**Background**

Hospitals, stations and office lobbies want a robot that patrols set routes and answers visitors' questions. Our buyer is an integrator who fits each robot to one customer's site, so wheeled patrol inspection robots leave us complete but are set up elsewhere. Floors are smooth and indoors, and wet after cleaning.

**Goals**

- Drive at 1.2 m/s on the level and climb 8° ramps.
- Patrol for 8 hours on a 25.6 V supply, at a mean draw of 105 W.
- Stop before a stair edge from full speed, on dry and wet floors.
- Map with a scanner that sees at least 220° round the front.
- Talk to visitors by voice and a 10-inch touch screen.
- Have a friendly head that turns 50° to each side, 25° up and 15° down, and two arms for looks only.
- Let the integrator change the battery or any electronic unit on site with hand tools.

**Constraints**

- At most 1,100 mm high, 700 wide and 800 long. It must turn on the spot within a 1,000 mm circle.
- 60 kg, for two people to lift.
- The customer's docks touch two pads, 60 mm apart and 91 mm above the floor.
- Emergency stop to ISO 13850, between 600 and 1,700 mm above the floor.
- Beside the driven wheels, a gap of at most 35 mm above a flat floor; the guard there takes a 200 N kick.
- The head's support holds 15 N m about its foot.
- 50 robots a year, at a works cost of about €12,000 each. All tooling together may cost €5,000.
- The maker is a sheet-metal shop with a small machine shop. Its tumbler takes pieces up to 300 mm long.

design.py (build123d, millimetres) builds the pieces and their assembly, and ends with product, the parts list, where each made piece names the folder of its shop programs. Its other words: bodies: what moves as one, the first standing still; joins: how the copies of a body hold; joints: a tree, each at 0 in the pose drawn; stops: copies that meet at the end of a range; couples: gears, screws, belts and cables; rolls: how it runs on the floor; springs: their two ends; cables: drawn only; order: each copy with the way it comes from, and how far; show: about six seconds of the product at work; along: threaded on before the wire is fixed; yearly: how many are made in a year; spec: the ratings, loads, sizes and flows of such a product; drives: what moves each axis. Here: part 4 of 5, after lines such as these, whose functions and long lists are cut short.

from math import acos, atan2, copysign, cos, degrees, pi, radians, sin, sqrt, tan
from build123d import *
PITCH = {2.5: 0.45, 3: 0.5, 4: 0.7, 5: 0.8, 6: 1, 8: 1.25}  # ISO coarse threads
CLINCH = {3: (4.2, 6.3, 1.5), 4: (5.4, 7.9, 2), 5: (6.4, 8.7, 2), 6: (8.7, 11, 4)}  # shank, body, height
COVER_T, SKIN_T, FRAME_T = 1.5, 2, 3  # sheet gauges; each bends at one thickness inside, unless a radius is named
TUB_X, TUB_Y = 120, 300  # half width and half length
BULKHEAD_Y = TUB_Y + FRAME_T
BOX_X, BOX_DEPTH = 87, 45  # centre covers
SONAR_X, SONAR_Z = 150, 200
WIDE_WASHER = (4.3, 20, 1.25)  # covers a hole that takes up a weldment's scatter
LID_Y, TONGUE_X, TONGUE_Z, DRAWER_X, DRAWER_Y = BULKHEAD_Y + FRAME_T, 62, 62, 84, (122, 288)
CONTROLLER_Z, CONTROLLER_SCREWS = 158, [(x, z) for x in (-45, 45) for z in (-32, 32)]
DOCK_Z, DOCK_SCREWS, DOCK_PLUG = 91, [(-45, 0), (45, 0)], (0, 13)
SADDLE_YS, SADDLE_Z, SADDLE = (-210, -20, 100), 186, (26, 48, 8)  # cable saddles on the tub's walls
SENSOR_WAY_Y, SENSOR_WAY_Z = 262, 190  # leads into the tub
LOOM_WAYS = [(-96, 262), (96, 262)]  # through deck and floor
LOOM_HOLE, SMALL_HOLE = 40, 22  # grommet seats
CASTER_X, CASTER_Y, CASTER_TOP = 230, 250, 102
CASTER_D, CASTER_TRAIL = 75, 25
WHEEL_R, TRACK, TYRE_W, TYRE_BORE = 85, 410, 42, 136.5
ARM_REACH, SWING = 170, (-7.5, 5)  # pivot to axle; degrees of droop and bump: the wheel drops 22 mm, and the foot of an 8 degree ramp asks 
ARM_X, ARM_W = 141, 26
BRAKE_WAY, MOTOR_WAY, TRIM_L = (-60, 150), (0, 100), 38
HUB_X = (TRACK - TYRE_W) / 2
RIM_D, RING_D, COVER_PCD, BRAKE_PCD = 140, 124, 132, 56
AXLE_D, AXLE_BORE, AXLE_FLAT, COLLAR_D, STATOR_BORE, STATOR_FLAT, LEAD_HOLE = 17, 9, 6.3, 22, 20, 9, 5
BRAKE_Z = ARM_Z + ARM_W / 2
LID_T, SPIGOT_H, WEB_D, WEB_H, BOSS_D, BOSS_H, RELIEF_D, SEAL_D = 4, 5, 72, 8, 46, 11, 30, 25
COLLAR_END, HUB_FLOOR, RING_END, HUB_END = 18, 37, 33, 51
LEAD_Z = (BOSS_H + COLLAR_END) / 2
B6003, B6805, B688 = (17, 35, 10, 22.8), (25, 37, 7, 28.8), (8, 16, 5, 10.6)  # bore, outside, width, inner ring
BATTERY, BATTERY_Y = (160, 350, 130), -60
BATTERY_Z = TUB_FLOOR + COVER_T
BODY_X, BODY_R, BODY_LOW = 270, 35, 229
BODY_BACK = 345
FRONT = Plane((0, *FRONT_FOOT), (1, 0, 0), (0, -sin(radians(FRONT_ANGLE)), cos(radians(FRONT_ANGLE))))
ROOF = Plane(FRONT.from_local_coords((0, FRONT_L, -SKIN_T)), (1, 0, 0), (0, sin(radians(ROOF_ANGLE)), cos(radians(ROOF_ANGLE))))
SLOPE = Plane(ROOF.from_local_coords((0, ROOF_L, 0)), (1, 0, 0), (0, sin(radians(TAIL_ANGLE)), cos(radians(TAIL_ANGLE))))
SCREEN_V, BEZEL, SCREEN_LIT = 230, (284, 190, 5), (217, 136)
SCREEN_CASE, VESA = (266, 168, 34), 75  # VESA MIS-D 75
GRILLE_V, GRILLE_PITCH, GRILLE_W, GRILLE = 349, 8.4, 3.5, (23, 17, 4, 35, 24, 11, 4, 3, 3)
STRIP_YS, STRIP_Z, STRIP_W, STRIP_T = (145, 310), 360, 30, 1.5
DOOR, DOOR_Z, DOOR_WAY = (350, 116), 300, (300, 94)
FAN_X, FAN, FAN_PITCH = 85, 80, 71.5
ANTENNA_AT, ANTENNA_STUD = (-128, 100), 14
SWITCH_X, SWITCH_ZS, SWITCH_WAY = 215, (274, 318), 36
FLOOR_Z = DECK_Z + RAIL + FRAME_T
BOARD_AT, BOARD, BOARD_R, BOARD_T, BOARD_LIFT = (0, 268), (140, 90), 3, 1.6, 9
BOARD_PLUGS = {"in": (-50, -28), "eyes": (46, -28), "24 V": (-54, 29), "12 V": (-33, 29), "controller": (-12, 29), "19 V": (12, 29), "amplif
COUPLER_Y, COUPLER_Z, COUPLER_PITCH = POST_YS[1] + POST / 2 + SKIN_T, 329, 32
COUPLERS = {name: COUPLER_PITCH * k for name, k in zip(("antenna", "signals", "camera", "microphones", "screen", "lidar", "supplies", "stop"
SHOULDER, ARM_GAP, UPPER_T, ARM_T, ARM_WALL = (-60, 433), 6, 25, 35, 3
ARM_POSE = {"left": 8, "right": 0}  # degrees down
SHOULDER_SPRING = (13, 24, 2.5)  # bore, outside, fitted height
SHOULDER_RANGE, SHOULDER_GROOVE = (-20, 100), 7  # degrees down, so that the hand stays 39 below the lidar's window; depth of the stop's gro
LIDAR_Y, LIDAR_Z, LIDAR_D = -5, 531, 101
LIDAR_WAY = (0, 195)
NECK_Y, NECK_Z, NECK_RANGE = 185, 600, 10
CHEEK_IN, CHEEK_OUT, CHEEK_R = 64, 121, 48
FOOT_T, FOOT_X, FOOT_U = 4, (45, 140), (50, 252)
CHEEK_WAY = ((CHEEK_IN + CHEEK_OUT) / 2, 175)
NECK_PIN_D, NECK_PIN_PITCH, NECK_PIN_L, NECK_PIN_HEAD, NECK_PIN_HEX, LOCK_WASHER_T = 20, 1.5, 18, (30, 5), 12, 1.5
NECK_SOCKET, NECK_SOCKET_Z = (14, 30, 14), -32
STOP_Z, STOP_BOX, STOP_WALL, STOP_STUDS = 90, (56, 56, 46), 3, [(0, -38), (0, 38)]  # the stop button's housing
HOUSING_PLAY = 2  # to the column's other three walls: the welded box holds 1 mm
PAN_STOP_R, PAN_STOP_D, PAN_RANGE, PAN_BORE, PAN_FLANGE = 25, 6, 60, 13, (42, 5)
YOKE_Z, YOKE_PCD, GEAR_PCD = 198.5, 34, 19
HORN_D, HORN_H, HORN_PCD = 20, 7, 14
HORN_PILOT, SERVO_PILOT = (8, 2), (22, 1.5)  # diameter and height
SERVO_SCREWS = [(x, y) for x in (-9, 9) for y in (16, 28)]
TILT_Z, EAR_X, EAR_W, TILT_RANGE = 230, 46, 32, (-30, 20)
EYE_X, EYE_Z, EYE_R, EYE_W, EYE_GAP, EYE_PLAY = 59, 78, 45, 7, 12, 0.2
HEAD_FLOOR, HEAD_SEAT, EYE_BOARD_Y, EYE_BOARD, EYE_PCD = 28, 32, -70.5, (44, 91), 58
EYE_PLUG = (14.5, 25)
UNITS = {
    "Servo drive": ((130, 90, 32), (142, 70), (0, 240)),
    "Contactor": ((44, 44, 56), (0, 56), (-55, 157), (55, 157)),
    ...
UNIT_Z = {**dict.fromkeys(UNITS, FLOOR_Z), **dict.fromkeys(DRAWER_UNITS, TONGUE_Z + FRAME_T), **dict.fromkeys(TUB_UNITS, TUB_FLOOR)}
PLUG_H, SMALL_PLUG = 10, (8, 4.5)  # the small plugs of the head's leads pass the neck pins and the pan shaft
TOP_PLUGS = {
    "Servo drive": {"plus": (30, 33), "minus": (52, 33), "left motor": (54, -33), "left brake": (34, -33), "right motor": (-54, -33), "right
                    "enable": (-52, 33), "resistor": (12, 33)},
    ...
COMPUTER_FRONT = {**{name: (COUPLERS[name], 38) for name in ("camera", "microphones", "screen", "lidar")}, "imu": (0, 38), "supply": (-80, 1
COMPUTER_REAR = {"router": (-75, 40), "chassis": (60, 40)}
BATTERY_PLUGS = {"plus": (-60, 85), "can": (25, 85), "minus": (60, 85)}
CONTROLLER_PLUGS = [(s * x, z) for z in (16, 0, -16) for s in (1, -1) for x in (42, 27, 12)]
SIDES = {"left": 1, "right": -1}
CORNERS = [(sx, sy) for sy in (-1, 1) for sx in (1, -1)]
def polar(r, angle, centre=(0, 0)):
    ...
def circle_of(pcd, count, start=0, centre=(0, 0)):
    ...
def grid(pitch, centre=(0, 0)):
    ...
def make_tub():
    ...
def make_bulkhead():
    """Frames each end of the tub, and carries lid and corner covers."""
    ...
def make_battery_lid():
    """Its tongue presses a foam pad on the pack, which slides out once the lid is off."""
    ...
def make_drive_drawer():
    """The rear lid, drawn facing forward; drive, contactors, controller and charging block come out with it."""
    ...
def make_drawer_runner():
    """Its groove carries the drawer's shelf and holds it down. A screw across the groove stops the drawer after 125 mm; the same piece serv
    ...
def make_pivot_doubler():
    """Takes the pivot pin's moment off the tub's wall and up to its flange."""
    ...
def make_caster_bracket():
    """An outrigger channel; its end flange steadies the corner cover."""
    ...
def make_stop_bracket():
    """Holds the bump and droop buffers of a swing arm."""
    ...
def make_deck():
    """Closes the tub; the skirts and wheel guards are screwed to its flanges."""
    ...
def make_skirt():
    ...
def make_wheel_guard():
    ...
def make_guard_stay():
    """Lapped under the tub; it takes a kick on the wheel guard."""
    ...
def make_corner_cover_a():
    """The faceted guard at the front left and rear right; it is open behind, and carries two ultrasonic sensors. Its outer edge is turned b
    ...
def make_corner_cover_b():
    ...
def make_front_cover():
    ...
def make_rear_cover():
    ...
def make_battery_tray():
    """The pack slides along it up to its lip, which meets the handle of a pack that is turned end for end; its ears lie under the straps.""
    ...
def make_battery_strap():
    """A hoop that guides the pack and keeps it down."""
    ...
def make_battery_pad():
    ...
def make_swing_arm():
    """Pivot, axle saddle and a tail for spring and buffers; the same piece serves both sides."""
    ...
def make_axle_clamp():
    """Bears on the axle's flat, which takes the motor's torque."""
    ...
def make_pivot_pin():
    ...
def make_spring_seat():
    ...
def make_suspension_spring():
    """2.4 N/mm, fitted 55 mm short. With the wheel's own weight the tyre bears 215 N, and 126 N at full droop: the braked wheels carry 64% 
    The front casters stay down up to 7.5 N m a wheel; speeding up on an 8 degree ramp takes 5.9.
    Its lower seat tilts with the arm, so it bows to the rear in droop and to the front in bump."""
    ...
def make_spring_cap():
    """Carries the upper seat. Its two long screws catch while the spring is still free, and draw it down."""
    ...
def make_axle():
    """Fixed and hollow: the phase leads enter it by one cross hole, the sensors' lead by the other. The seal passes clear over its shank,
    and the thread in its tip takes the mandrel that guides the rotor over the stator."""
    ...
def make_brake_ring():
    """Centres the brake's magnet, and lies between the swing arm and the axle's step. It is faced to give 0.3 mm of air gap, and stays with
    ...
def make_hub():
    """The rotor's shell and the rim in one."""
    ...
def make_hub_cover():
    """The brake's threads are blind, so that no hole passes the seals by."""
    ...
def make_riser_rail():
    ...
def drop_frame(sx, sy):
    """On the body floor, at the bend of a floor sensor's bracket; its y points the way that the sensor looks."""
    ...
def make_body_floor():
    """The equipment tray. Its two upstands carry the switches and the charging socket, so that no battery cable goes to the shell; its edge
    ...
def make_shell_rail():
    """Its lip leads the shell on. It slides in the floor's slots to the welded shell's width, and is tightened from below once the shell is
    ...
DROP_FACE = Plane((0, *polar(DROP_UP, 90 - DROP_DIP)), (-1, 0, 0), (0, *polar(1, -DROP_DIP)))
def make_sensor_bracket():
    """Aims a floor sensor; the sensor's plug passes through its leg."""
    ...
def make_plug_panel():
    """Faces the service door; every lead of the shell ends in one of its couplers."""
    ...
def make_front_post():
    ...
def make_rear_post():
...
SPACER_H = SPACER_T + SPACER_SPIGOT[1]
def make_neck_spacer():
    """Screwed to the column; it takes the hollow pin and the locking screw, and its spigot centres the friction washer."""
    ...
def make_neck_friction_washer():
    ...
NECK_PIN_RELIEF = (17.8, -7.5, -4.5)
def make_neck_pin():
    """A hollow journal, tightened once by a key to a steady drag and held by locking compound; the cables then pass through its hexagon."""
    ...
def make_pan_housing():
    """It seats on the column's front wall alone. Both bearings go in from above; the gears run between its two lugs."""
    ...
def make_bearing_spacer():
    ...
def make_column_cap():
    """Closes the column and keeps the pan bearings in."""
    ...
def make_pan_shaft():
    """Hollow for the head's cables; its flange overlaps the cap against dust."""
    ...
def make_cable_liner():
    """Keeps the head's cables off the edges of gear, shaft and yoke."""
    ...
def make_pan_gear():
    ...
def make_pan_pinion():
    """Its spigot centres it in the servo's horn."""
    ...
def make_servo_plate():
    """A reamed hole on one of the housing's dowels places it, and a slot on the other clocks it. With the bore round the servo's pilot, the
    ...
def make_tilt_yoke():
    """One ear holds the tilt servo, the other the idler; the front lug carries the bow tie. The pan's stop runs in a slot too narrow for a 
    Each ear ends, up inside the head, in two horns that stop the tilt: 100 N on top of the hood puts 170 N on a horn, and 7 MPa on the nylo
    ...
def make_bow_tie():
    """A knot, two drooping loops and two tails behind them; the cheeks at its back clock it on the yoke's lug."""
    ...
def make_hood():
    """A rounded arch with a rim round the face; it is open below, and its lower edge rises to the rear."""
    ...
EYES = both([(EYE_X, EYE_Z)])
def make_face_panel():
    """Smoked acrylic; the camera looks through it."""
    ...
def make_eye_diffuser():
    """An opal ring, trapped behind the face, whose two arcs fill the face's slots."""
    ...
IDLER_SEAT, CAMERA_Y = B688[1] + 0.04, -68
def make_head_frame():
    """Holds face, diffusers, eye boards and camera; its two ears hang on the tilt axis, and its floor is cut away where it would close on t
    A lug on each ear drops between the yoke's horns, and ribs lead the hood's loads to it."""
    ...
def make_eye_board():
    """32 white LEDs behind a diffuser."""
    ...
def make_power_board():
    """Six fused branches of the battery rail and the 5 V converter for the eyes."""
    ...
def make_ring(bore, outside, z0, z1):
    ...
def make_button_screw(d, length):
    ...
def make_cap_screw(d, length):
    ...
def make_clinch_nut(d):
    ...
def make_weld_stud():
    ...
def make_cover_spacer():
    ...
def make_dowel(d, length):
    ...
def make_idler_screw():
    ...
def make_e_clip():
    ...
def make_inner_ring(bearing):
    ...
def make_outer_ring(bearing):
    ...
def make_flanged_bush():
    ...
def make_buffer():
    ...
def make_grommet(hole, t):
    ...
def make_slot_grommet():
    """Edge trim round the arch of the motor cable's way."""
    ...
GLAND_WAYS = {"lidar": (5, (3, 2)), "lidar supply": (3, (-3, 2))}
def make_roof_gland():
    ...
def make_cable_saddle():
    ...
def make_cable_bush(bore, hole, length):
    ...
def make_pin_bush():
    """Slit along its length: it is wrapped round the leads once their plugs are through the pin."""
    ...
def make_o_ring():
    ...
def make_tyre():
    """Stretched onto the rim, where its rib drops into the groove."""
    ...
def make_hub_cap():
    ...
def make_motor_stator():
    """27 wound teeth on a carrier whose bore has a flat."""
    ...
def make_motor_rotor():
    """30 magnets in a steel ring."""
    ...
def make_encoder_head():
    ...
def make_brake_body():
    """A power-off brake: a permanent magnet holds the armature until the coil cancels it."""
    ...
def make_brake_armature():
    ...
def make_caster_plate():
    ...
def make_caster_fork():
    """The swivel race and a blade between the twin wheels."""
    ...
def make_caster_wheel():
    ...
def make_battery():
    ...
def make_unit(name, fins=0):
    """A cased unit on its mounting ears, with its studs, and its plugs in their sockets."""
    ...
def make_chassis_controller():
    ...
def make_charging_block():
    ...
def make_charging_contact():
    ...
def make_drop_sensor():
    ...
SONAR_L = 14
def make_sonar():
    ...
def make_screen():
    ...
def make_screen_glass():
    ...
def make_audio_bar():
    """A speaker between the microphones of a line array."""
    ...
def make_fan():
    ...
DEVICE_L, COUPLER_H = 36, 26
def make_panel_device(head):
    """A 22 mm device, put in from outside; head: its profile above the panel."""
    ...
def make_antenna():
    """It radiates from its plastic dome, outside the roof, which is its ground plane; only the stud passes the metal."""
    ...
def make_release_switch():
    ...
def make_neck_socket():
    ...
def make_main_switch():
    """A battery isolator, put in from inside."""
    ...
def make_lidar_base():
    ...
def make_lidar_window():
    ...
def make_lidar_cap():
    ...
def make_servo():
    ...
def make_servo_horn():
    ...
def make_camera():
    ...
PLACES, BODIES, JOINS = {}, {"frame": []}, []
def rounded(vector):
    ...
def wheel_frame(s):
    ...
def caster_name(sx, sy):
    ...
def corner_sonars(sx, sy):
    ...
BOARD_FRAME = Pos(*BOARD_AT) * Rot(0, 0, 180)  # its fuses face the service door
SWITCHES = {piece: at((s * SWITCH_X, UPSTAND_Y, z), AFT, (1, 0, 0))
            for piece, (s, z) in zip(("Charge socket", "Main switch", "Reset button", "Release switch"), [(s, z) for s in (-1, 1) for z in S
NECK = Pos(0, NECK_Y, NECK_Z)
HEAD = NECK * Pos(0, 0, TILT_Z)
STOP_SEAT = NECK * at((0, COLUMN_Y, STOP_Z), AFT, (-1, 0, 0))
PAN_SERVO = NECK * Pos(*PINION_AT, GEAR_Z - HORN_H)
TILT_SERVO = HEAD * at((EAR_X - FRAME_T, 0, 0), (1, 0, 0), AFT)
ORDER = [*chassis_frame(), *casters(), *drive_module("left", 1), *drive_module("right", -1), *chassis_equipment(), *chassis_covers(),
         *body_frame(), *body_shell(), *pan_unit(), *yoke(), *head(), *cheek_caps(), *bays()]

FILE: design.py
# ---------------------------------------------------------------- cables

def lead(d, colour, *way):
    """A cable along straight runs with bends of four diameters; a body's name among the corners says what carries the next ones."""
    corners, body = [], "frame"
    for item in way:
        if isinstance(item, str):
            body = item
        else:
            corners.append((body, Vector(item)))
    runs = [b[1] - a[1] for a, b in zip(corners, corners[1:])]
    wanted = [0, *(4 * d * tan(radians(a.get_angle(b)) / 2) for a, b in zip(runs, runs[1:])), 0]
    share = [min(1, 0.98 * run.length / (a + b)) for run, a, b in zip(runs, wanted, wanted[1:])]
    through = [(*corners[0], runs[0])]
    for k, (body, corner) in enumerate(corners[1:-1], 1):
        cut = wanted[k] * min(share[k - 1], share[k])
        through += [(body, corner - runs[k - 1].normalized() * cut, runs[k - 1]), (body, corner + runs[k].normalized() * cut, runs[k])]
    through.append((*corners[-1], runs[-1]))
    return {"d": d, "finish": f"{colour} rubber", "through": [[body, rounded(point), rounded(run.normalized())] for body, point, run in through]}


def pair(*way, apart=(0.9, 0, 0)):
    """A red and a black core side by side."""
    return [lead(1.6, colour, *(p if isinstance(p, str) else Vector(p) + Vector(apart) * s for p in way)) for colour, s in (("red", 1), ("black", -1))]


def spot(frame, x, y, z=0):
    return ((frame.location if isinstance(frame, Plane) else frame) * Pos(x, y, z)).position


def top_plug(unit, name, z, k=0):
    """A plug on top of a unit, and the corner above it at height z."""
    size, _, *places = UNITS[unit]
    x, y = (a + b for a, b in zip(places[k], TOP_PLUGS[unit][name]))
    return [(x, y, UNIT_Z[unit] + size[2] + PLUG_H), (x, y, z)]


def board_plug(name, z):
    return [spot(BOARD_FRAME, *BOARD_PLUGS[name], height) for height in (FLOOR_Z + BOARD_LIFT + BOARD_T, z)]


def device_plug(piece, out, x=0, y=0, depth=DEVICE_L):
    """A terminal behind one of the switches, and the corner ahead of it."""
    return [spot(SWITCHES[piece], x, y, -depth - more) for more in (0, out)]


def tray_plug(name, out=30, x=0, z=0):
    """The front end of a coupler, and the corner ahead of it."""
    return [(COUPLERS[name] + x, COUPLER_Y - DEVICE_L - more, COUPLER_Z + z) for more in (0, out)]


def shell_plug(name, x=0, z=0):
    """The rear end of a coupler, and the way from it forward over the plug panel."""
    x, y, z = COUPLERS[name] + x, COUPLER_Y + COUPLER_H, COUPLER_Z + z
    return [(x, y, z), (x, y + 24, z), (x, y + 24, z + 44), (x, y - 60, z + 44)]


def computer_plug(name, out=35):
    size, _, (_, y) = UNITS["Computer"]
    (x, z), s = (COMPUTER_FRONT[name], -1) if name in COMPUTER_FRONT else (COMPUTER_REAR[name], 1)
    return [(x, y + s * (size[1] / 2 + PLUG_H + more), FLOOR_Z + z) for more in (0, out)]


def battery_plug(name, out=30):
    x, z = BATTERY_PLUGS[name]
    return [(x, BATTERY_Y - BATTERY[1] / 2 - PLUG_H - more, BATTERY_Z + z) for more in (0, out)]


def controller_plug(k):
    x, z = CONTROLLER_PLUGS[k]
    return [(x, LID_Y - PLUG_H - more, CONTROLLER_Z + z) for more in (0, 40)]


def lane(s, k, front=SADDLE_YS[0] - 30, rear=SADDLE_YS[-1] + 25):
    """The k-th cable through the saddles along the left or right wall, rearward."""
    x, z = s * (TUB_X - 23 + 10 * (k % 2)), SADDLE_Z + 9 * (k // 2 - 1.5)
    return [(x, front, z), (x, rear, z)]


def riser(s, k, low, high):
    """The k-th cable through the left or right loom way, upward: ten in a ring, and three inside it."""
    x, y = polar(12.5, 36 * k, LOOM_WAYS[1]) if k < 10 else polar(4, 120 * k, LOOM_WAYS[1])
    return [(s * x, y, low), (s * x, y, high)]


def duct(s, k, front=-40, rear=205):
    """The k-th cable on the body floor between the computer and the left or right posts, rearward."""
    x, z = s * (114 + 7 * (k % 4)), 274 + 9 * (k // 4)
    return [(x, front, z), (x, rear, z)]


def back(corners):
    return corners[::-1]


def power_cables():
    live, load = (lambda out, x=x: device_plug("Main switch", out, x, depth=FRAME_T + 50) for x in (13, -13))
    dock = [(DOCK_PLUG[0], LID_Y - PLUG_H - more, DOCK_Z + DOCK_PLUG[1] + rise) for more, rise in ((0, 0), (20, 0), (60, 35))]
    bus = lambda name, z: back(top_plug("Negative busbar", name, z))
    inlet = lambda x, z: [p + Vector(x, 0, 0) for p in board_plug("in", z)]
    return [
        lead(5, "red", *battery_plug("plus", 25), *back(top_plug("Main fuse", "in", 135))),
        lead(5, "red", *top_plug("Main fuse", "out", 150), *lane(-1, 1, -226), *riser(-1, 0, 180, SWITCH_ZS[1]), *back(live(25))),
        lead(5, "red", *load(45), *back(riser(-1, 9, 170, SWITCH_ZS[1] - 10)), *back(top_plug("Contactor", "in", 170))),
        lead(5, "red", *top_plug("Contactor", "out", 180), *back(top_plug("Contactor", "in", 180, 1))),
        lead(5, "red", *top_plug("Contactor", "out", 160, 1), *back(top_plug("Servo drive", "plus", 135))),
        lead(3, "red", *top_plug("Contactor", "out", 152), *back(top_plug("Precharge module", "in", 152))),
        lead(3, "red", *top_plug("Precharge module", "out", 152), *back(top_plug("Contactor", "out", 152, 1))),
        lead(3, "grey", *top_plug("Servo drive", "resistor", 128), *riser(-1, 1, 160, 312), (-190, 235, 312), (-248, 150, 300), (-248, 40, 300), *back(top_plug("Braking resistor", "lead", 300))),
        lead(5, "red", *load(30), (-150, 240, 304), *back(top_plug("Battery guard", "in", 304))),
        lead(5, "red", *top_plug("Battery guard", "out", 304), *back(inlet(3.6, 304))),
        lead(5, "black", *battery_plug("minus"), (107, -275, 165), *lane(1, 1), *riser(1, 10, 170, 300), *bus("battery", 300)),
        lead(5, "black", *top_plug("Servo drive", "minus", 135), *riser(1, 5, 175, 312), *bus("drive", 312)),
        lead(5, "black", *inlet(-3.6, 296), (120, 225, 296), *bus("board", 296)),
        lead(5, "black", *top_plug("Charge guard", "minus", 304), (-170, 218, 304), (170, 218, 304), *bus("charger", 304)),
        lead(2, "black", *top_plug("Battery guard", "minus", 298), (120, 200, 290), *bus("guard", 290)),
        lead(7, "orange", *dock, *riser(-1, 8, 165, 335), (-150, 225, 335), *back(top_plug("Charge guard", "dock", 335))),
        lead(7, "orange", *device_plug("Charge socket", 30), (-220, 255, 330), *back(top_plug("Charge guard", "socket", 330))),
        lead(5, "red", *top_plug("Charge guard", "plus", SWITCH_ZS[1]), *back(live(40))),
        lead(4, "grey", *board_plug("19 V", 280), *back(duct(-1, 4)), (-135, -70, 310), *back(top_plug("Converter 19 V", "in", 310))),
        lead(4, "grey", *board_plug("12 V", 280), *back(duct(1, 4)), (100, -70, 312), *back(top_plug("Converter 12 V", "in", 312))),
        lead(4, "grey", *top_plug("Converter 19 V", "out", 318), (-80, -60, 300), *back(computer_plug("supply"))),
        lead(3, "grey", *board_plug("24 V", 290), *back(duct(1, 11, 50)), (180, 18, 296), *back(top_plug("Converter 24 V", "in", 296))),
        lead(3, "grey", *top_plug("Converter 24 V", "out", 346), *back(top_plug("Safety relay", "supply", 346))),
        lead(3, "grey", *board_plug("router", 290), *back(duct(-1, 11, 70)), *back(top_plug("Router", "supply", 300))),
        lead(3, "grey", *board_plug("amplifier", 285), *back(duct(-1, 7)), *back(top_plug("Amplifier", "supply", 300))),
        lead(3, "grey", *board_plug("controller", 296), *back(riser(-1, 5, 175, 296)), (-50, 225, 150), *back(controller_plug(16))),
        *(core for name, s in SIDES.items()
          for core in pair((s * FAN_X, BODY_BACK - 25, DOOR_Z), (s * FAN_X, 300, DOOR_Z), (122, 290, DOOR_Z + 2 * s), *back(duct(1, 13 + (s > 0))), *back(top_plug("Converter 12 V", f"{name} fan", 312)))),
    ]


def stop_cables():
    """The stop circuit, and the brakes' release."""
    relay = lambda name, z: top_plug("Safety relay", name, z)
    key = lambda out, x, y: device_plug("Release switch", out, x, y)
    release = lambda name, z, x=0: [Vector(p) + Vector(x, 0, 0) for p in top_plug("Converter 24 V", name, z, 1)]
    return [
        lead(3, "yellow", *device_plug("Charge socket", 16, 6, 4), (-176, 262, 300), (-176, 228, 362), (180, 228, 362), *back(relay("socket", 362))),
        lead(3, "yellow", *relay("brakes", 342), (188, 225, 342), *back(riser(1, 11, 198, 342)), *back(lane(1, 7, -50)), *back(top_plug("Brake relay", "supply", 200))),
        lead(3, "yellow", *top_plug("Brake relay", "supply", 210), *back(top_plug("Brake relay", "supply", 210, 1))),
        lead(3, "yellow", *relay("enable", 340), (200, 228, 340), *back(riser(1, 12, 145, 340)), *back(top_plug("Servo drive", "enable", 145))),
        lead(4, "yellow", *tray_plug("stop", 34), (170, 112, 362), *back(relay("stop", 362))),
        lead(4, "yellow", *device_plug("Reset button", 50), (229, 190, 362), *back(relay("reset", 362))),
        lead(3, "yellow", *key(50, 5, -4), (238, 190, 372), *back(relay("key", 372))),
        lead(3, "yellow", *relay("coil 1", 346), (185, 215, 346), *back(riser(1, 0, 160, 346)), (20, 200, 160), *back(top_plug("Contactor", "coil", 160))),
        lead(3, "yellow", *relay("coil 2", 350), (190, 210, 350), *back(riser(1, 9, 150, 350)), (30, 205, 140), *back(top_plug("Precharge module", "enable", 140))),
        lead(3, "yellow", *top_plug("Precharge module", "coil", 156), *back(top_plug("Contactor", "coil", 156, 1))),
        lead(3, "yellow", *relay("feedback", 354), (195, 205, 354), *back(riser(1, 8, 190, 354)), *back(top_plug("Contactor", "mirror", 190, 1))),
        lead(3, "yellow", *top_plug("Contactor", "mirror", 166, 1), *back(top_plug("Contactor", "mirror", 166))),
        lead(3, "yellow", *relay("status", 358), (182, 200, 358), *back(riser(1, 7, 180, 358)), (0, 215, 150), *back(controller_plug(17))),
        lead(4, "grey", *top_plug("Converter 12 V", "servos", 355), *back(relay("head in", 355))),
        lead(4, "grey", *relay("head out", 352), (130, 70, 340), *back(tray_plug("supplies", 40, 4, 3))),
        lead(3, "red", *top_plug("Main fuse", "tap", 160), *lane(-1, 2, -230), (0, 205, 205), *riser(1, 1, 200, 312), *back(key(35, -4, 4))),
        lead(3, "red", *key(20, -4, -4), (186, 240, 316), (186, -50, 316), *back(release("in", 316, 3))),
        lead(3, "black", *top_plug("Negative busbar", "release", 310), (182, 150, 310), (182, -50, 310), *back(release("in", 310, -3))),
        lead(3, "grey", *release("out", 322), (178, -50, 322), (178, 215, 322), *back(riser(1, 4, 195, 322)), *back(lane(1, 4, -60)), *back(top_plug("Brake relay", "release", 175))),
        lead(3, "grey", *top_plug("Brake relay", "release", 206), *back(top_plug("Brake relay", "release", 206, 1))),
    ]


def drive_cables(name, s):
    """The motor's cable leaves the axle and rises in a free bow, 150 mm long, to the first saddle."""
    hub, arm, inside = wheel_frame(s), f"{name} swing arm", s * (TUB_X - 23)
    phases = zip(("yellow", "green", "blue"), circle_of(2, 3))
    return [
        *(lead(1.7, colour, arm, spot(hub, z - 1, y, 0), spot(hub, z - 1, y, LEAD_Z - z), spot(hub, 24, y, LEAD_Z - z), spot(hub, 32.5, y, 12 - z)) for colour, (y, z) in phases),
        lead(1.7, "grey", arm, spot(hub, 0, 2.7, 0), spot(hub, 0, 1, LEAD_Z), spot(hub, -20, 1, LEAD_Z)),
        lead(1.7, "grey", arm, spot(hub, 0, -2.7, 0), spot(hub, 0, -1, LEAD_Z), spot(hub, -15, -1, LEAD_Z), spot(hub, -17, -1, COLLAR_END)),
        lead(7, "black", arm, spot(hub, 0, 0, 0), (inside, 0, WHEEL_R), (inside, -20, 140), "frame", *lane(s, 0, 55), *back(top_plug("Servo drive", f"{name} motor", 150))),
        lead(4, "black", arm, spot(hub, -44, 0, -21), spot(hub, -80, 0, -21), "frame", (s * (HUB_X - 21), *BRAKE_WAY), *back(top_plug("Brake relay", "brake", BRAKE_WAY[1], s < 0))),
        lead(4, "black", *top_plug("Brake relay", "drive", 160, s < 0), *lane(s, 3, -55), *back(top_plug("Servo drive", f"{name} brake", 165))),
    ]


def corner_cables(sx, sy):
    """Two ultrasonic sensors, through bulkhead and tub, and a floor sensor, down the loom way, to the controller."""
    face, facet = corner_sonars(sx, sy)
    here = lambda x, y, z: (sx * x, sy * y, z)
    plug = lambda k: back(controller_plug(6 * (sy > 0) + 3 * (sx < 0) + k))
    starts = [[spot(face, 0, 0, -SONAR_L), here(SONAR_X, SENSOR_WAY_Y, SENSOR_WAY_Z + 4)],
              [spot(facet, 0, 0, -SONAR_L), spot(facet, 0, 0, -28), here(SONAR_X + 4, BULKHEAD_Y + 17, SENSOR_WAY_Z + 3), here(SONAR_X + 4, SENSOR_WAY_Y - 3, SENSOR_WAY_Z)]]
    cables = []
    for k, start in enumerate(starts):
        _, y, z = start[-1]
        inside = [(sx * 100, y, z)] + (lane(sx, 5 + k, rear=215) if sy < 0 else [(sx * 80, 225, z - 5)])
        cables.append(lead(3, "black", *start, *inside, *plug(k)))
    sensor = [spot(drop_frame(sx, sy) * DROP_FACE.location, 0, 0, -z) for z in (6, 36)]
    rearward = [here(88, 200, 270), (sx * 88, -50, 270), *duct(sx, 0, -20)] if sy < 0 else []
    return cables + [lead(3, "black", *sensor, *rearward, *back(riser(sx, 2 + (sy < 0), 180, 286)), (sx * 55, 240, 165), *plug(2))]


def signal_cables():
    """From the tray's units to the chassis, and to the front ends of the couplers."""
    return [
        lead(3, "blue", *battery_plug("can", 35), (97, -280, 175), *lane(1, 2, rear=200), *back(controller_plug(12))),
        lead(3, "blue", *top_plug("Servo drive", "can", 122), (-15, 225, 130), *back(controller_plug(14))),
        lead(4, "blue", computer_plug("chassis")[0], (60, 205, 285), *back(riser(1, 6, 185, 300)), (35, 220, 150), *back(controller_plug(13))),
        lead(4, "blue", *computer_plug("router", 24), (-125, 150, 296), *back(top_plug("Router", "lan", 305))),
        lead(3, "black", *computer_plug("audio", 24), (-80, -70, 300), (-170, -127, 305), *back(top_plug("Amplifier", "line", 305))),
        *(lead(d, "black", *tray_plug(name, 180), *back(computer_plug(name, 34))) for name, d in (("camera", 3.5), ("microphones", 3), ("screen", 5), ("lidar", 5))),
        lead(3, "black", *top_plug("Inertial unit", "usb", 300), *back(computer_plug("imu"))),
        lead(5, "black", *tray_plug("antenna", 25), *back(top_plug("Router", "antenna", COUPLER_Z))),
        lead(3, "black", *tray_plug("signals", 150, 4, 3), *back(top_plug("Amplifier", "speaker", 320))),
        lead(3, "black", *tray_plug("signals", 20, -4, -3), (-120, 126, 296), (-120, 215, 300), *back(riser(-1, 6, 185, 300)), (-60, 225, 150), *back(controller_plug(15))),
        *pair(*board_plug("eyes", 305), (-70, 200, 305), (-104, 110, 305), *back(tray_plug("signals", 36, 0, -5))),
        lead(3, "blue", *computer_plug("servo bus"), (92, -35, 326), tray_plug("supplies", 0, -4, -3)[0]),
        lead(3, "grey", *tray_plug("supplies", 160, -4, 3), *back(top_plug("Converter 12 V", "lidar", 330))),
        lead(3, "grey", *tray_plug("supplies", 170, 4, -3), *back(top_plug("Converter 12 V", "screen", 320))),
    ]


def shell_cables():
    """From what the shell carries to the rear ends of the couplers."""
    screen, audio = FRONT.location * Pos(0, SCREEN_V + 66, -SCREEN_CASE[2] - PLUG_H), FRONT.location * Pos(0, GRILLE_V, -2 * SKIN_T - 26 - PLUG_H)
    behind = lambda frame, x: [spot(frame, x, 0), spot(frame, x, 0, -32)]
    lidar_plug = (0, LIDAR_Y + LIDAR_D / 2 + 9, LIDAR_Z + 7)
    gland = lambda name: [spot(ROOF.location * Pos(*LIDAR_WAY), *GLAND_WAYS[name][1], z) for z in (68, -60)]
    sonar = lambda s, y, x: [(s * (BODY_X + STRIP_T - SONAR_L), y, STRIP_Z), (s * x, y, STRIP_Z)]
    return [
        lead(5, "black", spot(SLOPE, *ANTENNA_AT, -ANTENNA_STUD), spot(SLOPE, *ANTENNA_AT, -84), shell_plug("antenna")[0]),
        lead(3, "black", *behind(audio, -50), *back(shell_plug("signals", 4, 3))),
        lead(3, "black", *behind(audio, -14), *back(shell_plug("microphones"))),
        lead(5, "black", *behind(screen, 14), *back(shell_plug("screen"))),
        lead(3, "grey", *behind(screen, 60), *back(shell_plug("supplies", 4, -3))),
        lead(5, "black", lidar_plug, *gland("lidar"), *back(shell_plug("lidar"))),
        lead(3, "black", lidar_plug, *gland("lidar supply"), *back(shell_plug("supplies", -4, 3))),
        *(lead(3, "black", *sonar(s, STRIP_YS[0], 243), *back(sonar(s, STRIP_YS[1], 243))) for s in SIDES.values()),
        *(lead(3, "black", *sonar(s, STRIP_YS[1], 200), (s * 100, 300, 366), (COUPLERS["signals"] - 4, 262, 366), (COUPLERS["signals"] - 4, 245, 326), shell_plug("signals", -4, -3)[0]) for s in SIDES.values()),
    ]


def head_cables():
    """From the couplers up the cheeks to the neck sockets. The head's own leads go on from there through the hollow pins, the column and the pan shaft, with a loop under the head."""
    def cheek(s, k, coupler):
        x, u = s * CHEEK_WAY[0], CHEEK_WAY[1] + 4.5 * k
        socket = [spot(NECK, s * (CHEEK_IN + FRAME_T + 5), 9 * k, NECK_SOCKET_Z - NECK_SOCKET[0] / 2 - more) for more in (0, 22)]
        return [*coupler[:3], spot(ROOF, x, u, -70), spot(ROOF, x, u, 40), *back(socket)]

    def pin(s, k, y, z):
        socket = [spot(NECK, s * (CHEEK_IN + FRAME_T + NECK_SOCKET[2] + more), 9 * k, NECK_SOCKET_Z) for more in (0, 22)]
        return [*socket, "neck", spot(NECK, s * 103, y, z)]

    def servo_socket(x):
        return [spot(PAN_SERVO, x, 14, -39), spot(PAN_SERVO, x, 14, -70)]

    def shaft(x, y):
        return [spot(NECK, x, y, 100), "yoke", spot(NECK, x, y, YOKE_Z + 14)]

    def eye_plug(eye, x):
        return [spot(HEAD, EYES[eye][0] + EYE_PLUG[0] + x, y, EYE_Z + EYE_PLUG[1]) for y in (EYE_BOARD_Y + BOARD_T, -32)]

    return [
        lead(4, "grey", *cheek(1, 0, shell_plug("supplies", 4, 3))),
        lead(3, "blue", *cheek(1, -1, shell_plug("supplies", -4, -3))),
        lead(4, "yellow", *cheek(1, 1, shell_plug("stop"))),
        *pair(*cheek(-1, -1, shell_plug("signals", 0, -5))),
        lead(3.5, "black", *cheek(-1, 1, shell_plug("camera"))),
        lead(4, "grey", *pin(1, 0, -1.5, 2.2), spot(NECK, 24, -1.5, 2.2), *back(servo_socket(-6))),
        lead(3, "blue", *pin(1, -1, -2, -2), spot(NECK, 20, -2, -2), *back(servo_socket(-6))),
        lead(4, "yellow", *pin(1, 1, 2.4, 0), spot(NECK, 12, 2.4, 0), spot(NECK, 0, 12, STOP_Z), spot(STOP_SEAT, 0, 0, STOP_BOX[2] - DEVICE_L)),
        lead(3, "grey", "neck", *servo_socket(6), spot(NECK, 0, 3, 72), *shaft(0, 3)[1:], spot(HEAD, -20, 6, -2), spot(TILT_SERVO, 6, 14, -62), spot(TILT_SERVO, 6, 14, -39)),
        *pair(*pin(-1, -1, -2.5, 0), spot(NECK, 0, -2.5, 0), *shaft(0, -3), spot(HEAD, -14, -10, 15), "head", spot(HEAD, -14, -10, 70), *back(eye_plug(0, -2)), apart=(0.6, 0, 0.6)),
        *pair("head", *eye_plug(0, 2), *back(eye_plug(1, -2)), apart=(0.6, 0, 0.6)),
        lead(3.5, "black", *pin(-1, 1, 2, 0), spot(NECK, -3.5, 2, 0), *shaft(-3.5, 0), spot(HEAD, -28, -2, 15), "head", spot(HEAD, -28, 0, 60),
             spot(HEAD, -EYE_X, -20, EYE_Z), spot(HEAD, -EYE_X, CAMERA_Y + 11, EYE_Z)),
    ]


# ---------------------------------------------------------------- product

YELLOW, BLACK, ALU, STEEL = "#f8ae0e paint", "#1e1f24 paint", "aluminium", "zinc steel"
S235, DC01, AL5052, AL6061 = "mild steel S235", "steel DC01", "aluminium 5052-H32", "aluminium 6061-T6"
MADE = {
    S235: {BLACK: ["Tub", "Bulkhead", "Caster bracket", "Stop bracket", "Pivot doubler", "Guard stay"], STEEL: ["Axle clamp", "Spring cap"]},
    "structural steel S355": {BLACK: ["Tilt yoke"]},
    DC01: {BLACK: ["Corner cover A", "Corner cover B", "Front cover", "Rear cover", "Sensor bracket"], STEEL: ["Battery tray", "Battery strap"]},
    AL5052: {YELLOW: ["Left shell", "Right shell", "Roof", "Front panel", "Service door", "Lidar pedestal", "Cheek inner plate", "Cheek outer plate", "Cheek band", "Cheek foot", "Cheek cap",
                      "Column side", "Column band", "Column cap", "Shoulder plate"], BLACK: ["Deck", "Skirt", "Wheel guard", "Front frame", "Battery lid", "Drive drawer"],
             ALU: ["Body floor", "Top plate", "Screen bracket", "Servo plate", "Shell rail", "Plug panel"]},
    AL6061: {ALU: ["Swing arm", "Hub", "Hub cover", "Front post", "Rear post", "Pan housing", "Bearing spacer", "Pan shaft"], BLACK: ["Riser rail"], "#4e2608 paint": ["Neck spacer"]},
    "steel C45": {"blackened steel": ["Pivot pin", "Axle", "Neck pin", "Shoulder sleeve", "Pan pinion", "Brake ring"]},
    "brass C360": {"brass": ["Pan gear"]},
    "spring steel": {"blackened steel": ["Suspension spring"]},
    "acetal (POM)": {"black plastic": ["Spring seat", "Shoulder washer", "Cable liner", "Drawer runner"]},
    "phenolic laminate": {"#4e2608 plastic": ["Neck friction washer"]},
    "foam": {"black rubber": ["Battery pad"]},
    "acrylic": {"#131830 plastic": ["Face panel"], "#34343a plastic": ["Sensor strip"], "#f4f0ff plastic": ["Eye diffuser"]},
    "PA12": {YELLOW: ["Left arm", "Right arm", "Hood", "Stop housing"], "#ad9d7c paint": ["Bow tie"], "black plastic": ["Head frame"]},
    "FR4": {"green plastic": ["Eye board", "Power board"]},
}

def thread(d, z0, z1, points=((0, 0),), male=False, pitch=None):
    return [{"male": male, "d": d, "pitch": pitch or PITCH[d], "from": [x, y, z0], "to": [x, y, z1]} for x, y in points]


def bought(name, finish, grams, threads=(), material=None):
    return {"bought": name, "finish": finish, "grams": grams, **({"threads": threads} if threads else {}), **({"material": material} if material else {})}


CASTER, SERVO = "twin-wheel swivel castor 75 mm, polyurethane, 60 kg", "bus servo 12 V, 345:1 steel gears, 2 N m rated, 5 N m stall, 12-bit absolute encoder"
LIDAR, SCREEN, DOCK = "16-line puck lidar 12 V 10 W, Ethernet", "10.1 inch panel-mount touch monitor 12 V 8 W", "sprung charging contact block 30 V 20 A"
MOTOR = "frameless outer-rotor motor 124x24, 30 poles, 24 V 200 W, 5 N m rated, 12 N m peak, with Hall sensors"
BARREL = thread(22, 0, -14, male=True, pitch=1.5)
BOUGHT = {
    **{piece: {"bought": f"ISO{4762 if 'Cap' in piece else 7380} {piece.split()[-1]}", "finish": YELLOW if "Yellow" in piece else "blackened steel"} for piece in PLACES if " screw M" in piece},
    **{f"Clinch nut M{d}": {"bought": f"CLINCH M{d}"} for d in CLINCH},
    **{f"Bearing {size} {ring} ring": {"bought": f"BEARING {size}"} for size in (6003, 6805, 688) for ring in ("inner", "outer")},
    "Lock nut M4": {"bought": "ISO10511 M4"},
    "Lock nut M6": {"bought": "ISO7040 M6"},
    "Lock nut M8": {"bought": "ISO7040 M8"},
    "Washer M6": {"bought": "ISO7089 M6"},
    "Washer M8": {"bought": "ISO7089 M8", "finish": "blackened steel"},
    "Wide washer": bought("penny washer 4.3x20x1.25", "blackened steel", 3, material=S235),
    "Peel shim": bought("laminated peel shim 8.4x16x3, self-adhesive, peeled to the gap", ALU, 1, material=AL5052),
    "Wave washer": bought("three-turn wave spring washer 13x24x0.4, 3.5 high when free, 230 N at 2.5", "blackened steel", 3, material="spring steel"),
    "E-clip": {"bought": "DIN6799 12"},
    "Insert M3": {"bought": "INSERT M3x6"},
    "Insert M6": {"bought": "INSERT M6x12"},
    "Board standoff": {"bought": "STANDOFF M3x12"},
    "Dowel 3x6": {"bought": "ISO2338 3x6"},
    "Dowel 4x8": {"bought": "ISO2338 4x8"},
    "Dowel 6x24": bought("hardened dowel pin 6x24, ISO 8734", "steel", 5.3, material="bearing steel 100Cr6"),
    "O-ring": {"bought": "ORING 121x1.5", "material": "rubber NBR"},
    "Weld stud": bought("capacitor-discharge weld stud M4x12, ISO 13918, AlMg3", ALU, 0.5, thread(4, 1, 12, male=True), AL5052),
    "Flange nut": bought("serrated flange nut M4, DIN 6923", STEEL, 1.5, thread(4, 0, 4.5)),
    "Panel nut": bought("panel nut M22x1.5", "black plastic", 2, thread(22, 0, 4, pitch=1.5)),
    "Cover spacer": bought("hexagon spacer M4x45, male-female", STEEL, 14, thread(4, 0, -8, male=True) + thread(4, BOX_DEPTH, BOX_DEPTH - 10)),
    "Idler screw": bought("shoulder screw 8x12 M6, ISO 7379", "blackened steel", 12, thread(6, 0, -11, male=True)),
    "Flanged bush": bought("flanged sintered bronze bush 16x20x10", "bronze", 11, material="sintered bronze"),
    "Buffer": bought("rubber buffer 20x15 with M6 stud", "black rubber", 14, thread(6, 0, -10, male=True), "rubber NR"),
    "Small grommet": bought("grommet 22x3", "black rubber", 2, material="rubber EPDM"),
    "Large grommet": bought("grommet 40x3", "black rubber", 4, material="rubber EPDM"),
    "Roof gland": bought("cable gland M22 with split two-way sealing insert, IP65", "black plastic", 14, thread(22, 0, -10, male=True, pitch=1.5), "PA6"),
    "Foot grommet": bought("grommet 22x4", "black rubber", 2, material="rubber EPDM"),
    "Slot grommet": bought("edge trim for 3 mm sheet, 110 long", "black rubber", 3, material="rubber EPDM"),
    "Cable saddle": bought("self-adhesive wire saddle 45x23", "#e8e8e0 plastic", 3, material="PA6"),
    "Preload washer": bought("wave spring washer 17x22, 1.8 high when free, 60 N", "blackened steel", 0.4, material="spring steel"),
    "Lead bush": bought("cable bush 4x5", "black rubber", 0.2, material="rubber EPDM"),
    "Axle bush": bought("sealing bush 6.7x9.6", "black rubber", 0.5, material="rubber EPDM"),
    "Pin bush": bought("slit cable sleeve 10x12.5", "black rubber", 1.5, material="rubber EPDM"),
    "Lock washer": bought("conical spring washer 21x30x1.5", "blackened steel", 4, material="spring steel"),
    "Shaft seal": bought("lip seal 17x25x4", "black rubber", 4, material="rubber NBR"),
    "Hub cap": bought("end cap 25", "black rubber", 3, material="rubber NBR"),
    "Tyre": bought("press-on solid tyre 170x42", "black rubber", 380, material="rubber NR"),
    "Motor stator": bought(MOTOR, "copper", 1250),
    "Motor rotor": bought(MOTOR, "steel", 370),
    "Encoder ring": bought("magnetic encoder ring 46x54, 1024 lines", "black plastic", 12),
    "Encoder head": bought("magnetic encoder read head 5 V", "green plastic", 3),
    "Brake body": bought("power-off brake magnet 24 V 11 W, 6 N m", STEEL, 520, thread(4, BRAKE_Z, BRAKE_Z + 12, [polar(BRAKE_PCD / 2, a) for a in (120, 240)])),
    "Brake armature": bought("brake armature on its diaphragm spring, 76 mm", "steel", 140),
    "Caster plate": bought(CASTER, STEEL, 130),
    "Caster fork": bought(CASTER, STEEL, 220),
    "Caster wheel": bought(CASTER, "#26262a plastic", 190),
    "Battery": bought("LiFePO4 battery 25.6 V 40 Ah with protection board, thermistors and CAN", "#2c5aa0 plastic", 10000),
    "Servo drive": bought("dual hub servo drive 20-36 V, 2 x 15 A, 30 A peak, CAN, safe torque off, braking chopper, two low-side brake outputs", "#30343a paint", 450),
    "Contactor": bought("DC contactor 50 A, coil 24 V 3 W, with mirror contact", "black plastic", 190),
    "Precharge module": bought("precharge module 36 V, 10 ohm 25 W with 24 V relay and 0.3 s timer", "#30343a paint", 90),
    "Brake relay": bought("two-pole changeover relay module 24 V 2 A with varistor", "black plastic", 45),
    "Charge guard": bought("ideal-diode charge module 30 V, two inputs and output fused at 20 A", "#30343a paint", 110),
    "Battery guard": bought("low-voltage disconnect 6-35 V 30 A, opens 90 s under 24.8 V, closes at 26.2 V, 1 mA when open", "#30343a paint", 120),
    "Negative busbar": bought("busbar 100 A, six M5 studs on an insulating base", "black plastic", 120),
    "Braking resistor": bought("braking resistor 3.3 ohm 50 W, aluminium-housed, with thermal cut-out", ALU, 60),
    "Converter 24 V": bought("buck-boost DC converter 18-36 V to 24 V 2 A, within 2%", ALU, 80),
    "Main fuse": bought("fuse holder with MIDI fuse 40 A 32 V and a tap fused at 3 A", "#a02020 plastic", 60),
    "Computer": bought("fanless embedded computer 19 V 45 W", "#50555c paint", 1700),
    "Router": bought("5G and Wi-Fi router 9-36 V 6 W", "#d8d8d8 paint", 260),
    "Converter 19 V": bought("DC converter 22-36 V to 19 V 5 A", ALU, 280),
    "Converter 12 V": bought("DC converter 18-36 V to 12 V 10 A, electronically protected outputs", ALU, 420),
    "Safety relay": bought("two-channel safety relay 24 V 2 W, five 6 A contacts, feedback loop and status output", "#e8d020 plastic", 300),
    "Amplifier": bought("class D audio amplifier 12-32 V 10 W", "#30343a paint", 80),
    "Chassis controller": bought("chassis controller 9-36 V 3 W, CAN and RS-485", "#30343a paint", 300, thread(4, 0, 9, CONTROLLER_SCREWS)),
    "Charging block": bought(DOCK, "black plastic", 180, thread(4, 0, 9, DOCK_SCREWS)),
    "Charging contact": bought(DOCK, "copper", 21),
    "Drop sensor": bought("infrared laser time-of-flight floor sensor 5 V, class 1, 1 degree beam, 0.2 to 4 m, 250 Hz, RS-485", "black plastic", 12),
    "Ultrasonic sensor": bought("ultrasonic sensor M22, 5 V, RS-485", "#17171b plastic", 14, thread(22, 0, -11, male=True, pitch=1.5)),
    "Screen": bought(SCREEN, "#0e1226 plastic", 1150, thread(4, -SCREEN_CASE[2], 9 - SCREEN_CASE[2], grid((VESA, VESA)))),
    "Screen glass": bought(SCREEN, "#42566a plastic", 90),
    "Audio bar": bought("speaker bar 4 ohm 10 W with USB four-microphone array", "black plastic", 210),
    "Fan": bought("fan 80 mm 12 V 1.5 W with filter and finger guard", "black plastic", 85),
    "Stop button": bought("emergency stop switch 22 mm, latching, two channels", "#c81e1e plastic", 45, BARREL),
    "Reset button": bought("push-button switch 22 mm", "#2858c0 plastic", 25, BARREL),
    "Release switch": bought("key switch 22 mm, 30 V 3 A, one make and one break contact", STEEL, 50, BARREL),
    "Coupler": bought("feed-through connector 22 mm with keyed locking plugs, insert to suit its lead", "black plastic", 24, BARREL),
    "Neck socket": bought("self-adhesive connector block with three keyed locking sockets", "black plastic", 6),
    "Antenna": bought("panel-mount puck antenna, 5G and Wi-Fi", "black plastic", 60, BARREL),
    "Charge socket": bought("charging socket 22 mm, 30 V 15 A, with cap and a break contact that its plug opens", "black plastic", 30, BARREL),
    "Main switch": bought("battery isolator switch 48 V 100 A", "#c81e1e plastic", 130, thread(22, 0, 10, male=True, pitch=1.5)),
    "Lidar base": bought(LIDAR, "#34363e paint", 300, thread(6, 0, 10)),
    "Lidar window": bought(LIDAR, "#16465e plastic", 400),
    "Lidar cap": bought(LIDAR, "#dcdcdc paint", 150),
    "Inertial unit": bought("nine-axis inertial unit 5 V, USB", "#8a8886 paint", 50),
    "Servo": bought(SERVO, "black plastic", 68, thread(2.5, 0, -7, SERVO_SCREWS)),
    "Servo horn": bought(SERVO, ALU, 7, thread(3, HORN_H, SERVO_PILOT[1] + 0.1, circle_of(HORN_PCD, 4, 45))),
    "Camera": bought("USB camera module 5 V 1 W with M12 lens", "black plastic", 16),
}
PIECES = {**{piece: {"folder": piece.lower().replace(" ", "_"), "material": material, "finish": finish}
             for material, finishes in MADE.items() for finish, pieces in finishes.items() for piece in pieces}, **BOUGHT}
PIECES["Neck pin"]["threads"] = thread(NECK_PIN_D, NECK_PIN_RELIEF[1], -NECK_PIN_L, male=True, pitch=NECK_PIN_PITCH)
PIECES["Neck spacer"]["threads"] = thread(NECK_PIN_D, SPACER_H, 0, pitch=NECK_PIN_PITCH)


def hinge(name, parent, body, point, axis, **more):
    return {"name": name, "type": "hinge", "on": parent, "moves": body, "at": rounded(Vector(point)), "axis": list(axis), **more}


LATERAL, UPRIGHT = (1, 0, 0), (0, 0, 1)
JOINTS, STOPS = [], []
for k, (name, s) in enumerate(SIDES.items(), 1):
    JOINTS += [hinge(f"{name} suspension", "frame", f"{name} swing arm", (s * ARM_X, -ARM_REACH, WHEEL_R), LATERAL, range=list(SWING)),
               hinge(f"{name} wheel", f"{name} swing arm", f"{name} wheel", (s * TRACK / 2, 0, WHEEL_R), LATERAL),
               hinge(f"{name} shoulder", "frame", f"{name} arm", (s * BODY_X, *SHOULDER), LATERAL, range=[angle - ARM_POSE[name] for angle in SHOULDER_RANGE],
                     holds_by=[f"Shoulder washer-{k}", f"{name.capitalize()} shell-1"])]
    STOPS += [{"joint": f"{name} shoulder", "at": angle - ARM_POSE[name], "between": [f"Dowel 6x24-{k}", f"{name.capitalize()} arm-1"]} for angle in SHOULDER_RANGE]
    STOPS += [{"joint": f"{name} suspension", "at": angle, "between": [f"Swing arm-{k}", f"Buffer-{2 * k - (angle < 0)}"]} for angle in SWING]
for sx, sy in CORNERS:
    name = caster_name(sx, sy)
    JOINTS += [hinge(f"{name} swivel", "frame", name, (sx * CASTER_X, sy * CASTER_Y, CASTER_TOP), UPRIGHT),
               hinge(f"{name} wheel", name, f"{name} wheel", (sx * CASTER_X, sy * CASTER_Y - CASTER_TRAIL, CASTER_D / 2), LATERAL)]
JOINTS += [hinge("neck root", "frame", "neck", NECK.position, LATERAL, range=[-NECK_RANGE, NECK_RANGE], holds_by=["Neck friction washer-1", "Cheek inner plate-1"]),
           hinge("head pan", "neck", "yoke", spot(NECK, 0, 0, YOKE_Z), UPRIGHT, range=[-PAN_RANGE, PAN_RANGE]),
           hinge("pan pinion", "neck", "pan pinion", PAN_SERVO.position, UPRIGHT),
           hinge("head tilt", "yoke", "head", HEAD.position, LATERAL, range=list(TILT_RANGE))]
STOPS += [{"joint": "neck root", "at": angle, "between": ["Cap screw M6x16-1", "Cheek inner plate-1"]} for angle in (-NECK_RANGE, NECK_RANGE)]
SWIVELS = [f"{caster_name(*corner)} swivel" for corner in CORNERS]


def copies(piece, shape):
    return [place * shape for place in PLACES[piece]]


if __name__ == "__main__":
    assembly = Compound(children=[
        *copies("Tub", make_tub()),  # Tub
        *copies("Pivot doubler", make_pivot_doubler()),  # Pivot doubler
        *copies("Bulkhead", make_bulkhead()),  # Bulkhead
        *copies("Caster bracket", make_caster_bracket()),  # Caster bracket
        *copies("Stop bracket", make_stop_bracket()),  # Stop bracket
        *copies("Pivot pin", make_pivot_pin()),  # Pivot pin
        *copies("Axle", make_axle()),  # Axle
        *copies("Hub", make_hub()),  # Hub
        *copies("Hub cover", make_hub_cover()),  # Hub cover
        *copies("Swing arm", make_swing_arm()),  # Swing arm
        *copies("Axle clamp", make_axle_clamp()),  # Axle clamp
        *copies("Spring seat", make_spring_seat()),  # Spring seat
        *copies("Suspension spring", make_suspension_spring()),  # Suspension spring
        *copies("Spring cap", make_spring_cap()),  # Spring cap
        *copies("Brake ring", make_brake_ring()),  # Brake ring
        *copies("Drawer runner", make_drawer_runner()),  # Drawer runner
        *copies("Battery tray", make_battery_tray()),  # Battery tray
        *copies("Battery strap", make_battery_strap()),  # Battery strap
        *copies("Corner cover A", make_corner_cover_a()),  # Corner cover A
        *copies("Corner cover B", make_corner_cover_b()),  # Corner cover B
        *copies("Deck", make_deck()),  # Deck
        *copies("Skirt", make_skirt()),  # Skirt
        *copies("Guard stay", make_guard_stay()),  # Guard stay
        *copies("Wheel guard", make_wheel_guard()),  # Wheel guard
        *copies("Body floor", make_body_floor()),  # Body floor
        *copies("Shell rail", make_shell_rail()),  # Shell rail
        *copies("Sensor bracket", make_sensor_bracket()),  # Sensor bracket
        *copies("Plug panel", make_plug_panel()),  # Plug panel
        *copies("Power board", make_power_board()),  # Power board
        *copies("Front post", make_front_post()),  # Front post
        *copies("Rear post", make_rear_post()),  # Rear post
        *copies("Riser rail", make_riser_rail()),  # Riser rail
        *copies("Roof", make_roof()),  # Roof
        *copies("Left shell", make_left_shell()),  # Left shell
        *copies("Shoulder plate", make_shoulder_plate()),  # Shoulder plate
        *copies("Right shell", make_right_shell()),  # Right shell
        *copies("Front frame", make_front_frame()),  # Front frame
        *copies("Front panel", make_front_panel()),  # Front panel
        *copies("Screen bracket", make_screen_bracket()),  # Screen bracket
        *copies("Sensor strip", make_sensor_strip()),  # Sensor strip
        *copies("Shoulder washer", make_shoulder_washer()),  # Shoulder washer
        *copies("Left arm", make_left_arm()),  # Left arm
        *copies("Shoulder sleeve", make_shoulder_sleeve()),  # Shoulder sleeve
        *copies("Right arm", make_right_arm()),  # Right arm
        *copies("Top plate", make_top_plate()),  # Top plate
        *copies("Cheek outer plate", make_cheek_outer_plate()),  # Cheek outer plate
        *copies("Cheek band", make_cheek_band()),  # Cheek band
        *copies("Cheek inner plate", make_cheek_inner_plate()),  # Cheek inner plate
        *copies("Cheek foot", make_cheek_foot()),  # Cheek foot
        *copies("Lidar pedestal", make_lidar_pedestal()),  # Lidar pedestal
        *copies("Service door", make_service_door()),  # Service door
        *copies("Column band", make_column_band()),  # Column band
        *copies("Column side", make_column_side()),  # Column side
        *copies("Stop housing", make_stop_housing()),  # Stop housing
        *copies("Neck spacer", make_neck_spacer()),  # Neck spacer
        *copies("Neck friction washer", make_neck_friction_washer()),  # Neck friction washer
        *copies("Neck pin", make_neck_pin()),  # Neck pin
        *copies("Cheek cap", make_cheek_cap()),  # Cheek cap
        *copies("Pan housing", make_pan_housing()),  # Pan housing
        *copies("Bearing spacer", make_bearing_spacer()),  # Bearing spacer
        *copies("Column cap", make_column_cap()),  # Column cap
        *copies("Pan shaft", make_pan_shaft()),  # Pan shaft
        *copies("Pan gear", make_pan_gear()),  # Pan gear
        *copies("Servo plate", make_servo_plate()),  # Servo plate
        *copies("Pan pinion", make_pan_pinion()),  # Pan pinion
        *copies("Tilt yoke", make_tilt_yoke()),  # Tilt yoke
        *copies("Cable liner", make_cable_liner()),  # Cable liner
        *copies("Bow tie", make_bow_tie()),  # Bow tie
        *copies("Head frame", make_head_frame()),  # Head frame
        *copies("Eye diffuser", make_eye_diffuser()),  # Eye diffuser
        *copies("Face panel", make_face_panel()),  # Face panel
        *copies("Eye board", make_eye_board()),  # Eye board
        *copies("Hood", make_hood()),  # Hood
        *copies("Drive drawer", make_drive_drawer()),  # Drive drawer
        *copies("Rear cover", make_rear_cover()),  # Rear cover
        *copies("Battery lid", make_battery_lid()),  # Battery lid
        *copies("Battery pad", make_battery_pad()),  # Battery pad
        *copies("Front cover", make_front_cover()),  # Front cover
        *copies("Small grommet", make_grommet(SMALL_HOLE, FRAME_T)),  # Small grommet
        *copies("Buffer", make_buffer()),  # Buffer
        *copies("Slot grommet", make_slot_grommet()),  # Slot grommet
        *copies("Cable saddle", make_cable_saddle()),  # Cable saddle
        *copies("Caster plate", make_caster_plate()),  # Caster plate
        *copies("Caster fork", make_caster_fork()),  # Caster fork
        *copies("Caster wheel", make_caster_wheel()),  # Caster wheel
        *copies("Lead bush", make_cable_bush(4, LEAD_HOLE + 0.15, 7)),  # Lead bush
        *copies("Axle bush", make_cable_bush(6.7, AXLE_BORE + 0.6, 8)),  # Axle bush
        *copies("Motor stator", make_motor_stator()),  # Motor stator
        *copies("Preload washer", make_ring(17.2, 22, 0.1, 0.6)),  # Preload washer
        *copies("Encoder head", make_encoder_head()),  # Encoder head
        *copies("Motor rotor", make_motor_rotor()),  # Motor rotor
        *copies("Tyre", make_tyre()),  # Tyre
        *copies("Bearing 6003 inner ring", make_inner_ring(B6003)),  # Bearing 6003 inner ring
        *copies("Bearing 6003 outer ring", make_outer_ring(B6003)),  # Bearing 6003 outer ring
        *copies("Hub cap", make_hub_cap()),  # Hub cap
        *copies("Shaft seal", make_ring(AXLE_D - 0.6, SEAL_D + 0.2, -LID_T, 0)),  # Shaft seal
        *copies("Encoder ring", make_ring(BOSS_D + 0.06, 54, WEB_H, BOSS_H)),  # Encoder ring
        *copies("O-ring", make_o_ring()),  # O-ring
        *copies("Brake armature", make_brake_armature()),  # Brake armature
        *copies("Flanged bush", make_flanged_bush()),  # Flanged bush
        *copies("Brake body", make_brake_body()),  # Brake body
        *copies("E-clip", make_e_clip()),  # E-clip
        *copies("Main fuse", make_unit("Main fuse")),  # Main fuse
        *copies("Brake relay", make_unit("Brake relay")),  # Brake relay
        *copies("Drop sensor", make_drop_sensor()),  # Drop sensor
        *copies("Ultrasonic sensor", make_sonar()),  # Ultrasonic sensor
        *copies("Large grommet", make_grommet(LOOM_HOLE, FRAME_T)),  # Large grommet
        *copies("Board standoff", make_ring(3, 4.2, 0, FRAME_T + BOARD_LIFT)),  # Board standoff
        *copies("Computer", make_unit("Computer", 21)),  # Computer
        *copies("Router", make_unit("Router")),  # Router
        *copies("Converter 19 V", make_unit("Converter 19 V", 7)),  # Converter 19 V
        *copies("Converter 12 V", make_unit("Converter 12 V", 7)),  # Converter 12 V
        *copies("Safety relay", make_unit("Safety relay")),  # Safety relay
        *copies("Amplifier", make_unit("Amplifier")),  # Amplifier
        *copies("Converter 24 V", make_unit("Converter 24 V")),  # Converter 24 V
        *copies("Battery guard", make_unit("Battery guard")),  # Battery guard
        *copies("Negative busbar", make_unit("Negative busbar")),  # Negative busbar
        *copies("Braking resistor", make_unit("Braking resistor", 3)),  # Braking resistor
        *copies("Weld stud", make_weld_stud()),  # Weld stud
        *copies("Audio bar", make_audio_bar()),  # Audio bar
        *copies("Screen", make_screen()),  # Screen
        *copies("Screen glass", make_screen_glass()),  # Screen glass
        *copies("Roof gland", make_roof_gland()),  # Roof gland
        *copies("Stop button", make_panel_device([(29, 0), (29, 9), (20, 9), (20, 14), (40, 14), (40, 22, 3), (24, 26)])),  # Stop button
        *copies("Reset button", make_panel_device([(28, 0), (28, 4), (22, 5), (20, 5), (20, 7)])),  # Reset button
        *copies("Antenna", make_antenna()),  # Antenna
        *copies("Charge socket", make_panel_device([(29, 0), (29, 3), (26, 3), (26, 11), (24, 12)])),  # Charge socket
        *copies("Main switch", make_main_switch()),  # Main switch
        *copies("Release switch", make_release_switch()),  # Release switch
        *copies("Coupler", make_panel_device([(26, 0), (26, 3), (19, 3), (19, COUPLER_H - 2), (17, COUPLER_H)])),  # Coupler
        *copies("Neck socket", make_neck_socket()),  # Neck socket
        *copies("Insert M6", make_ring(6, 7, -12, 0)),  # Insert M6
        *copies("Wave washer", make_ring(*SHOULDER_SPRING[:2], 0, SHOULDER_SPRING[2])),  # Wave washer
        *copies("Foot grommet", make_grommet(SMALL_HOLE, FOOT_T)),  # Foot grommet
        *copies("Dowel 4x8", make_dowel(4, 8)),  # Dowel 4x8
        *copies("Lidar base", make_lidar_base()),  # Lidar base
        *copies("Lidar window", make_lidar_window()),  # Lidar window
        *copies("Lidar cap", make_lidar_cap()),  # Lidar cap
        *copies("Inertial unit", make_unit("Inertial unit")),  # Inertial unit
        *copies("Fan", make_fan()),  # Fan
        *copies("Lock washer", make_ring(21, 30, 0, LOCK_WASHER_T)),  # Lock washer
        *copies("Pin bush", make_pin_bush()),  # Pin bush
        *copies("Washer M6", make_ring(6.4, 12, 0, 1.6)),  # Washer M6
        *copies("Bearing 6805 inner ring", make_inner_ring(B6805)),  # Bearing 6805 inner ring
        *copies("Bearing 6805 outer ring", make_outer_ring(B6805)),  # Bearing 6805 outer ring
        *copies("Dowel 6x24", make_dowel(6, 24)),  # Dowel 6x24
        *copies("Dowel 3x6", make_dowel(3, 6)),  # Dowel 3x6
        *copies("Servo", make_servo()),  # Servo
        *copies("Servo horn", make_servo_horn()),  # Servo horn
        *copies("Washer M8", make_ring(8.4, 16, 0, 1.6)),  # Washer M8
        *copies("Insert M3", make_ring(3, 4, -6, 0)),  # Insert M3
        *copies("Wide washer", make_ring(*WIDE_WASHER[:2], 0, WIDE_WASHER[2])),  # Wide washer
        *copies("Peel shim", make_ring(8.4, 16, 0, HOUSING_PLAY)),  # Peel shim
        *copies("Bearing 688 inner ring", make_inner_ring(B688)),  # Bearing 688 inner ring
        *copies("Bearing 688 outer ring", make_outer_ring(B688)),  # Bearing 688 outer ring
        *copies("Camera", make_camera()),  # Camera
        *copies("Idler screw", make_idler_screw()),  # Idler screw
        *copies("Chassis controller", make_chassis_controller()),  # Chassis controller
        *copies("Charging block", make_charging_block()),  # Charging block
        *copies("Charging contact", make_charging_contact()),  # Charging contact
        *copies("Servo drive", make_unit("Servo drive", 15)),  # Servo drive
        *copies("Contactor", make_unit("Contactor")),  # Contactor
        *copies("Precharge module", make_unit("Precharge module")),  # Precharge module
        *copies("Charge guard", make_unit("Charge guard")),  # Charge guard
        *copies("Cover spacer", make_cover_spacer()),  # Cover spacer
        *copies("Battery", make_battery()),  # Battery
        *copies("Button screw M2.5x8", make_button_screw(2.5, 8)),  # Button screw M2.5x8
        *copies("Button screw M3x10", make_button_screw(3, 10)),  # Button screw M3x10
        *copies("Button screw M3x12", make_button_screw(3, 12)),  # Button screw M3x12
        *copies("Button screw M3x6", make_button_screw(3, 6)),  # Button screw M3x6
        *copies("Button screw M3x8", make_button_screw(3, 8)),  # Button screw M3x8
        *copies("Button screw M4x10", make_button_screw(4, 10)),  # Button screw M4x10
        *copies("Button screw M4x12", make_button_screw(4, 12)),  # Button screw M4x12
        *copies("Button screw M4x14", make_button_screw(4, 14)),  # Button screw M4x14
        *copies("Button screw M4x35", make_button_screw(4, 35)),  # Button screw M4x35
        *copies("Button screw M4x8", make_button_screw(4, 8)),  # Button screw M4x8
        *copies("Button screw M5x14", make_button_screw(5, 14)),  # Button screw M5x14
        *copies("Button screw M5x16", make_button_screw(5, 16)),  # Button screw M5x16
        *copies("Button screw M5x35", make_button_screw(5, 35)),  # Button screw M5x35
        *copies("Button screw M5x8", make_button_screw(5, 8)),  # Button screw M5x8
        *copies("Button screw M6x10", make_button_screw(6, 10)),  # Button screw M6x10
        *copies("Button screw M6x16", make_button_screw(6, 16)),  # Button screw M6x16
        *copies("Button screw M8x14", make_button_screw(8, 14)),  # Button screw M8x14
        *copies("Button screw M8x25", make_button_screw(8, 25)),  # Button screw M8x25
        *copies("Cap screw M3x16", make_cap_screw(3, 16)),  # Cap screw M3x16
        *copies("Cap screw M4x14", make_cap_screw(4, 14)),  # Cap screw M4x14
        *copies("Cap screw M4x35", make_cap_screw(4, 35)),  # Cap screw M4x35
        *copies("Cap screw M5x30", make_cap_screw(5, 30)),  # Cap screw M5x30
        *copies("Cap screw M6x16", make_cap_screw(6, 16)),  # Cap screw M6x16
        *copies("Cap screw M6x20", make_cap_screw(6, 20)),  # Cap screw M6x20
        *copies("Cap screw M6x30", make_cap_screw(6, 30)),  # Cap screw M6x30
        *copies("Cap screw M6x35", make_cap_screw(6, 35)),  # Cap screw M6x35
        *copies("Clinch nut M3", make_clinch_nut(3)),  # Clinch nut M3
        *copies("Clinch nut M4", make_clinch_nut(4)),  # Clinch nut M4
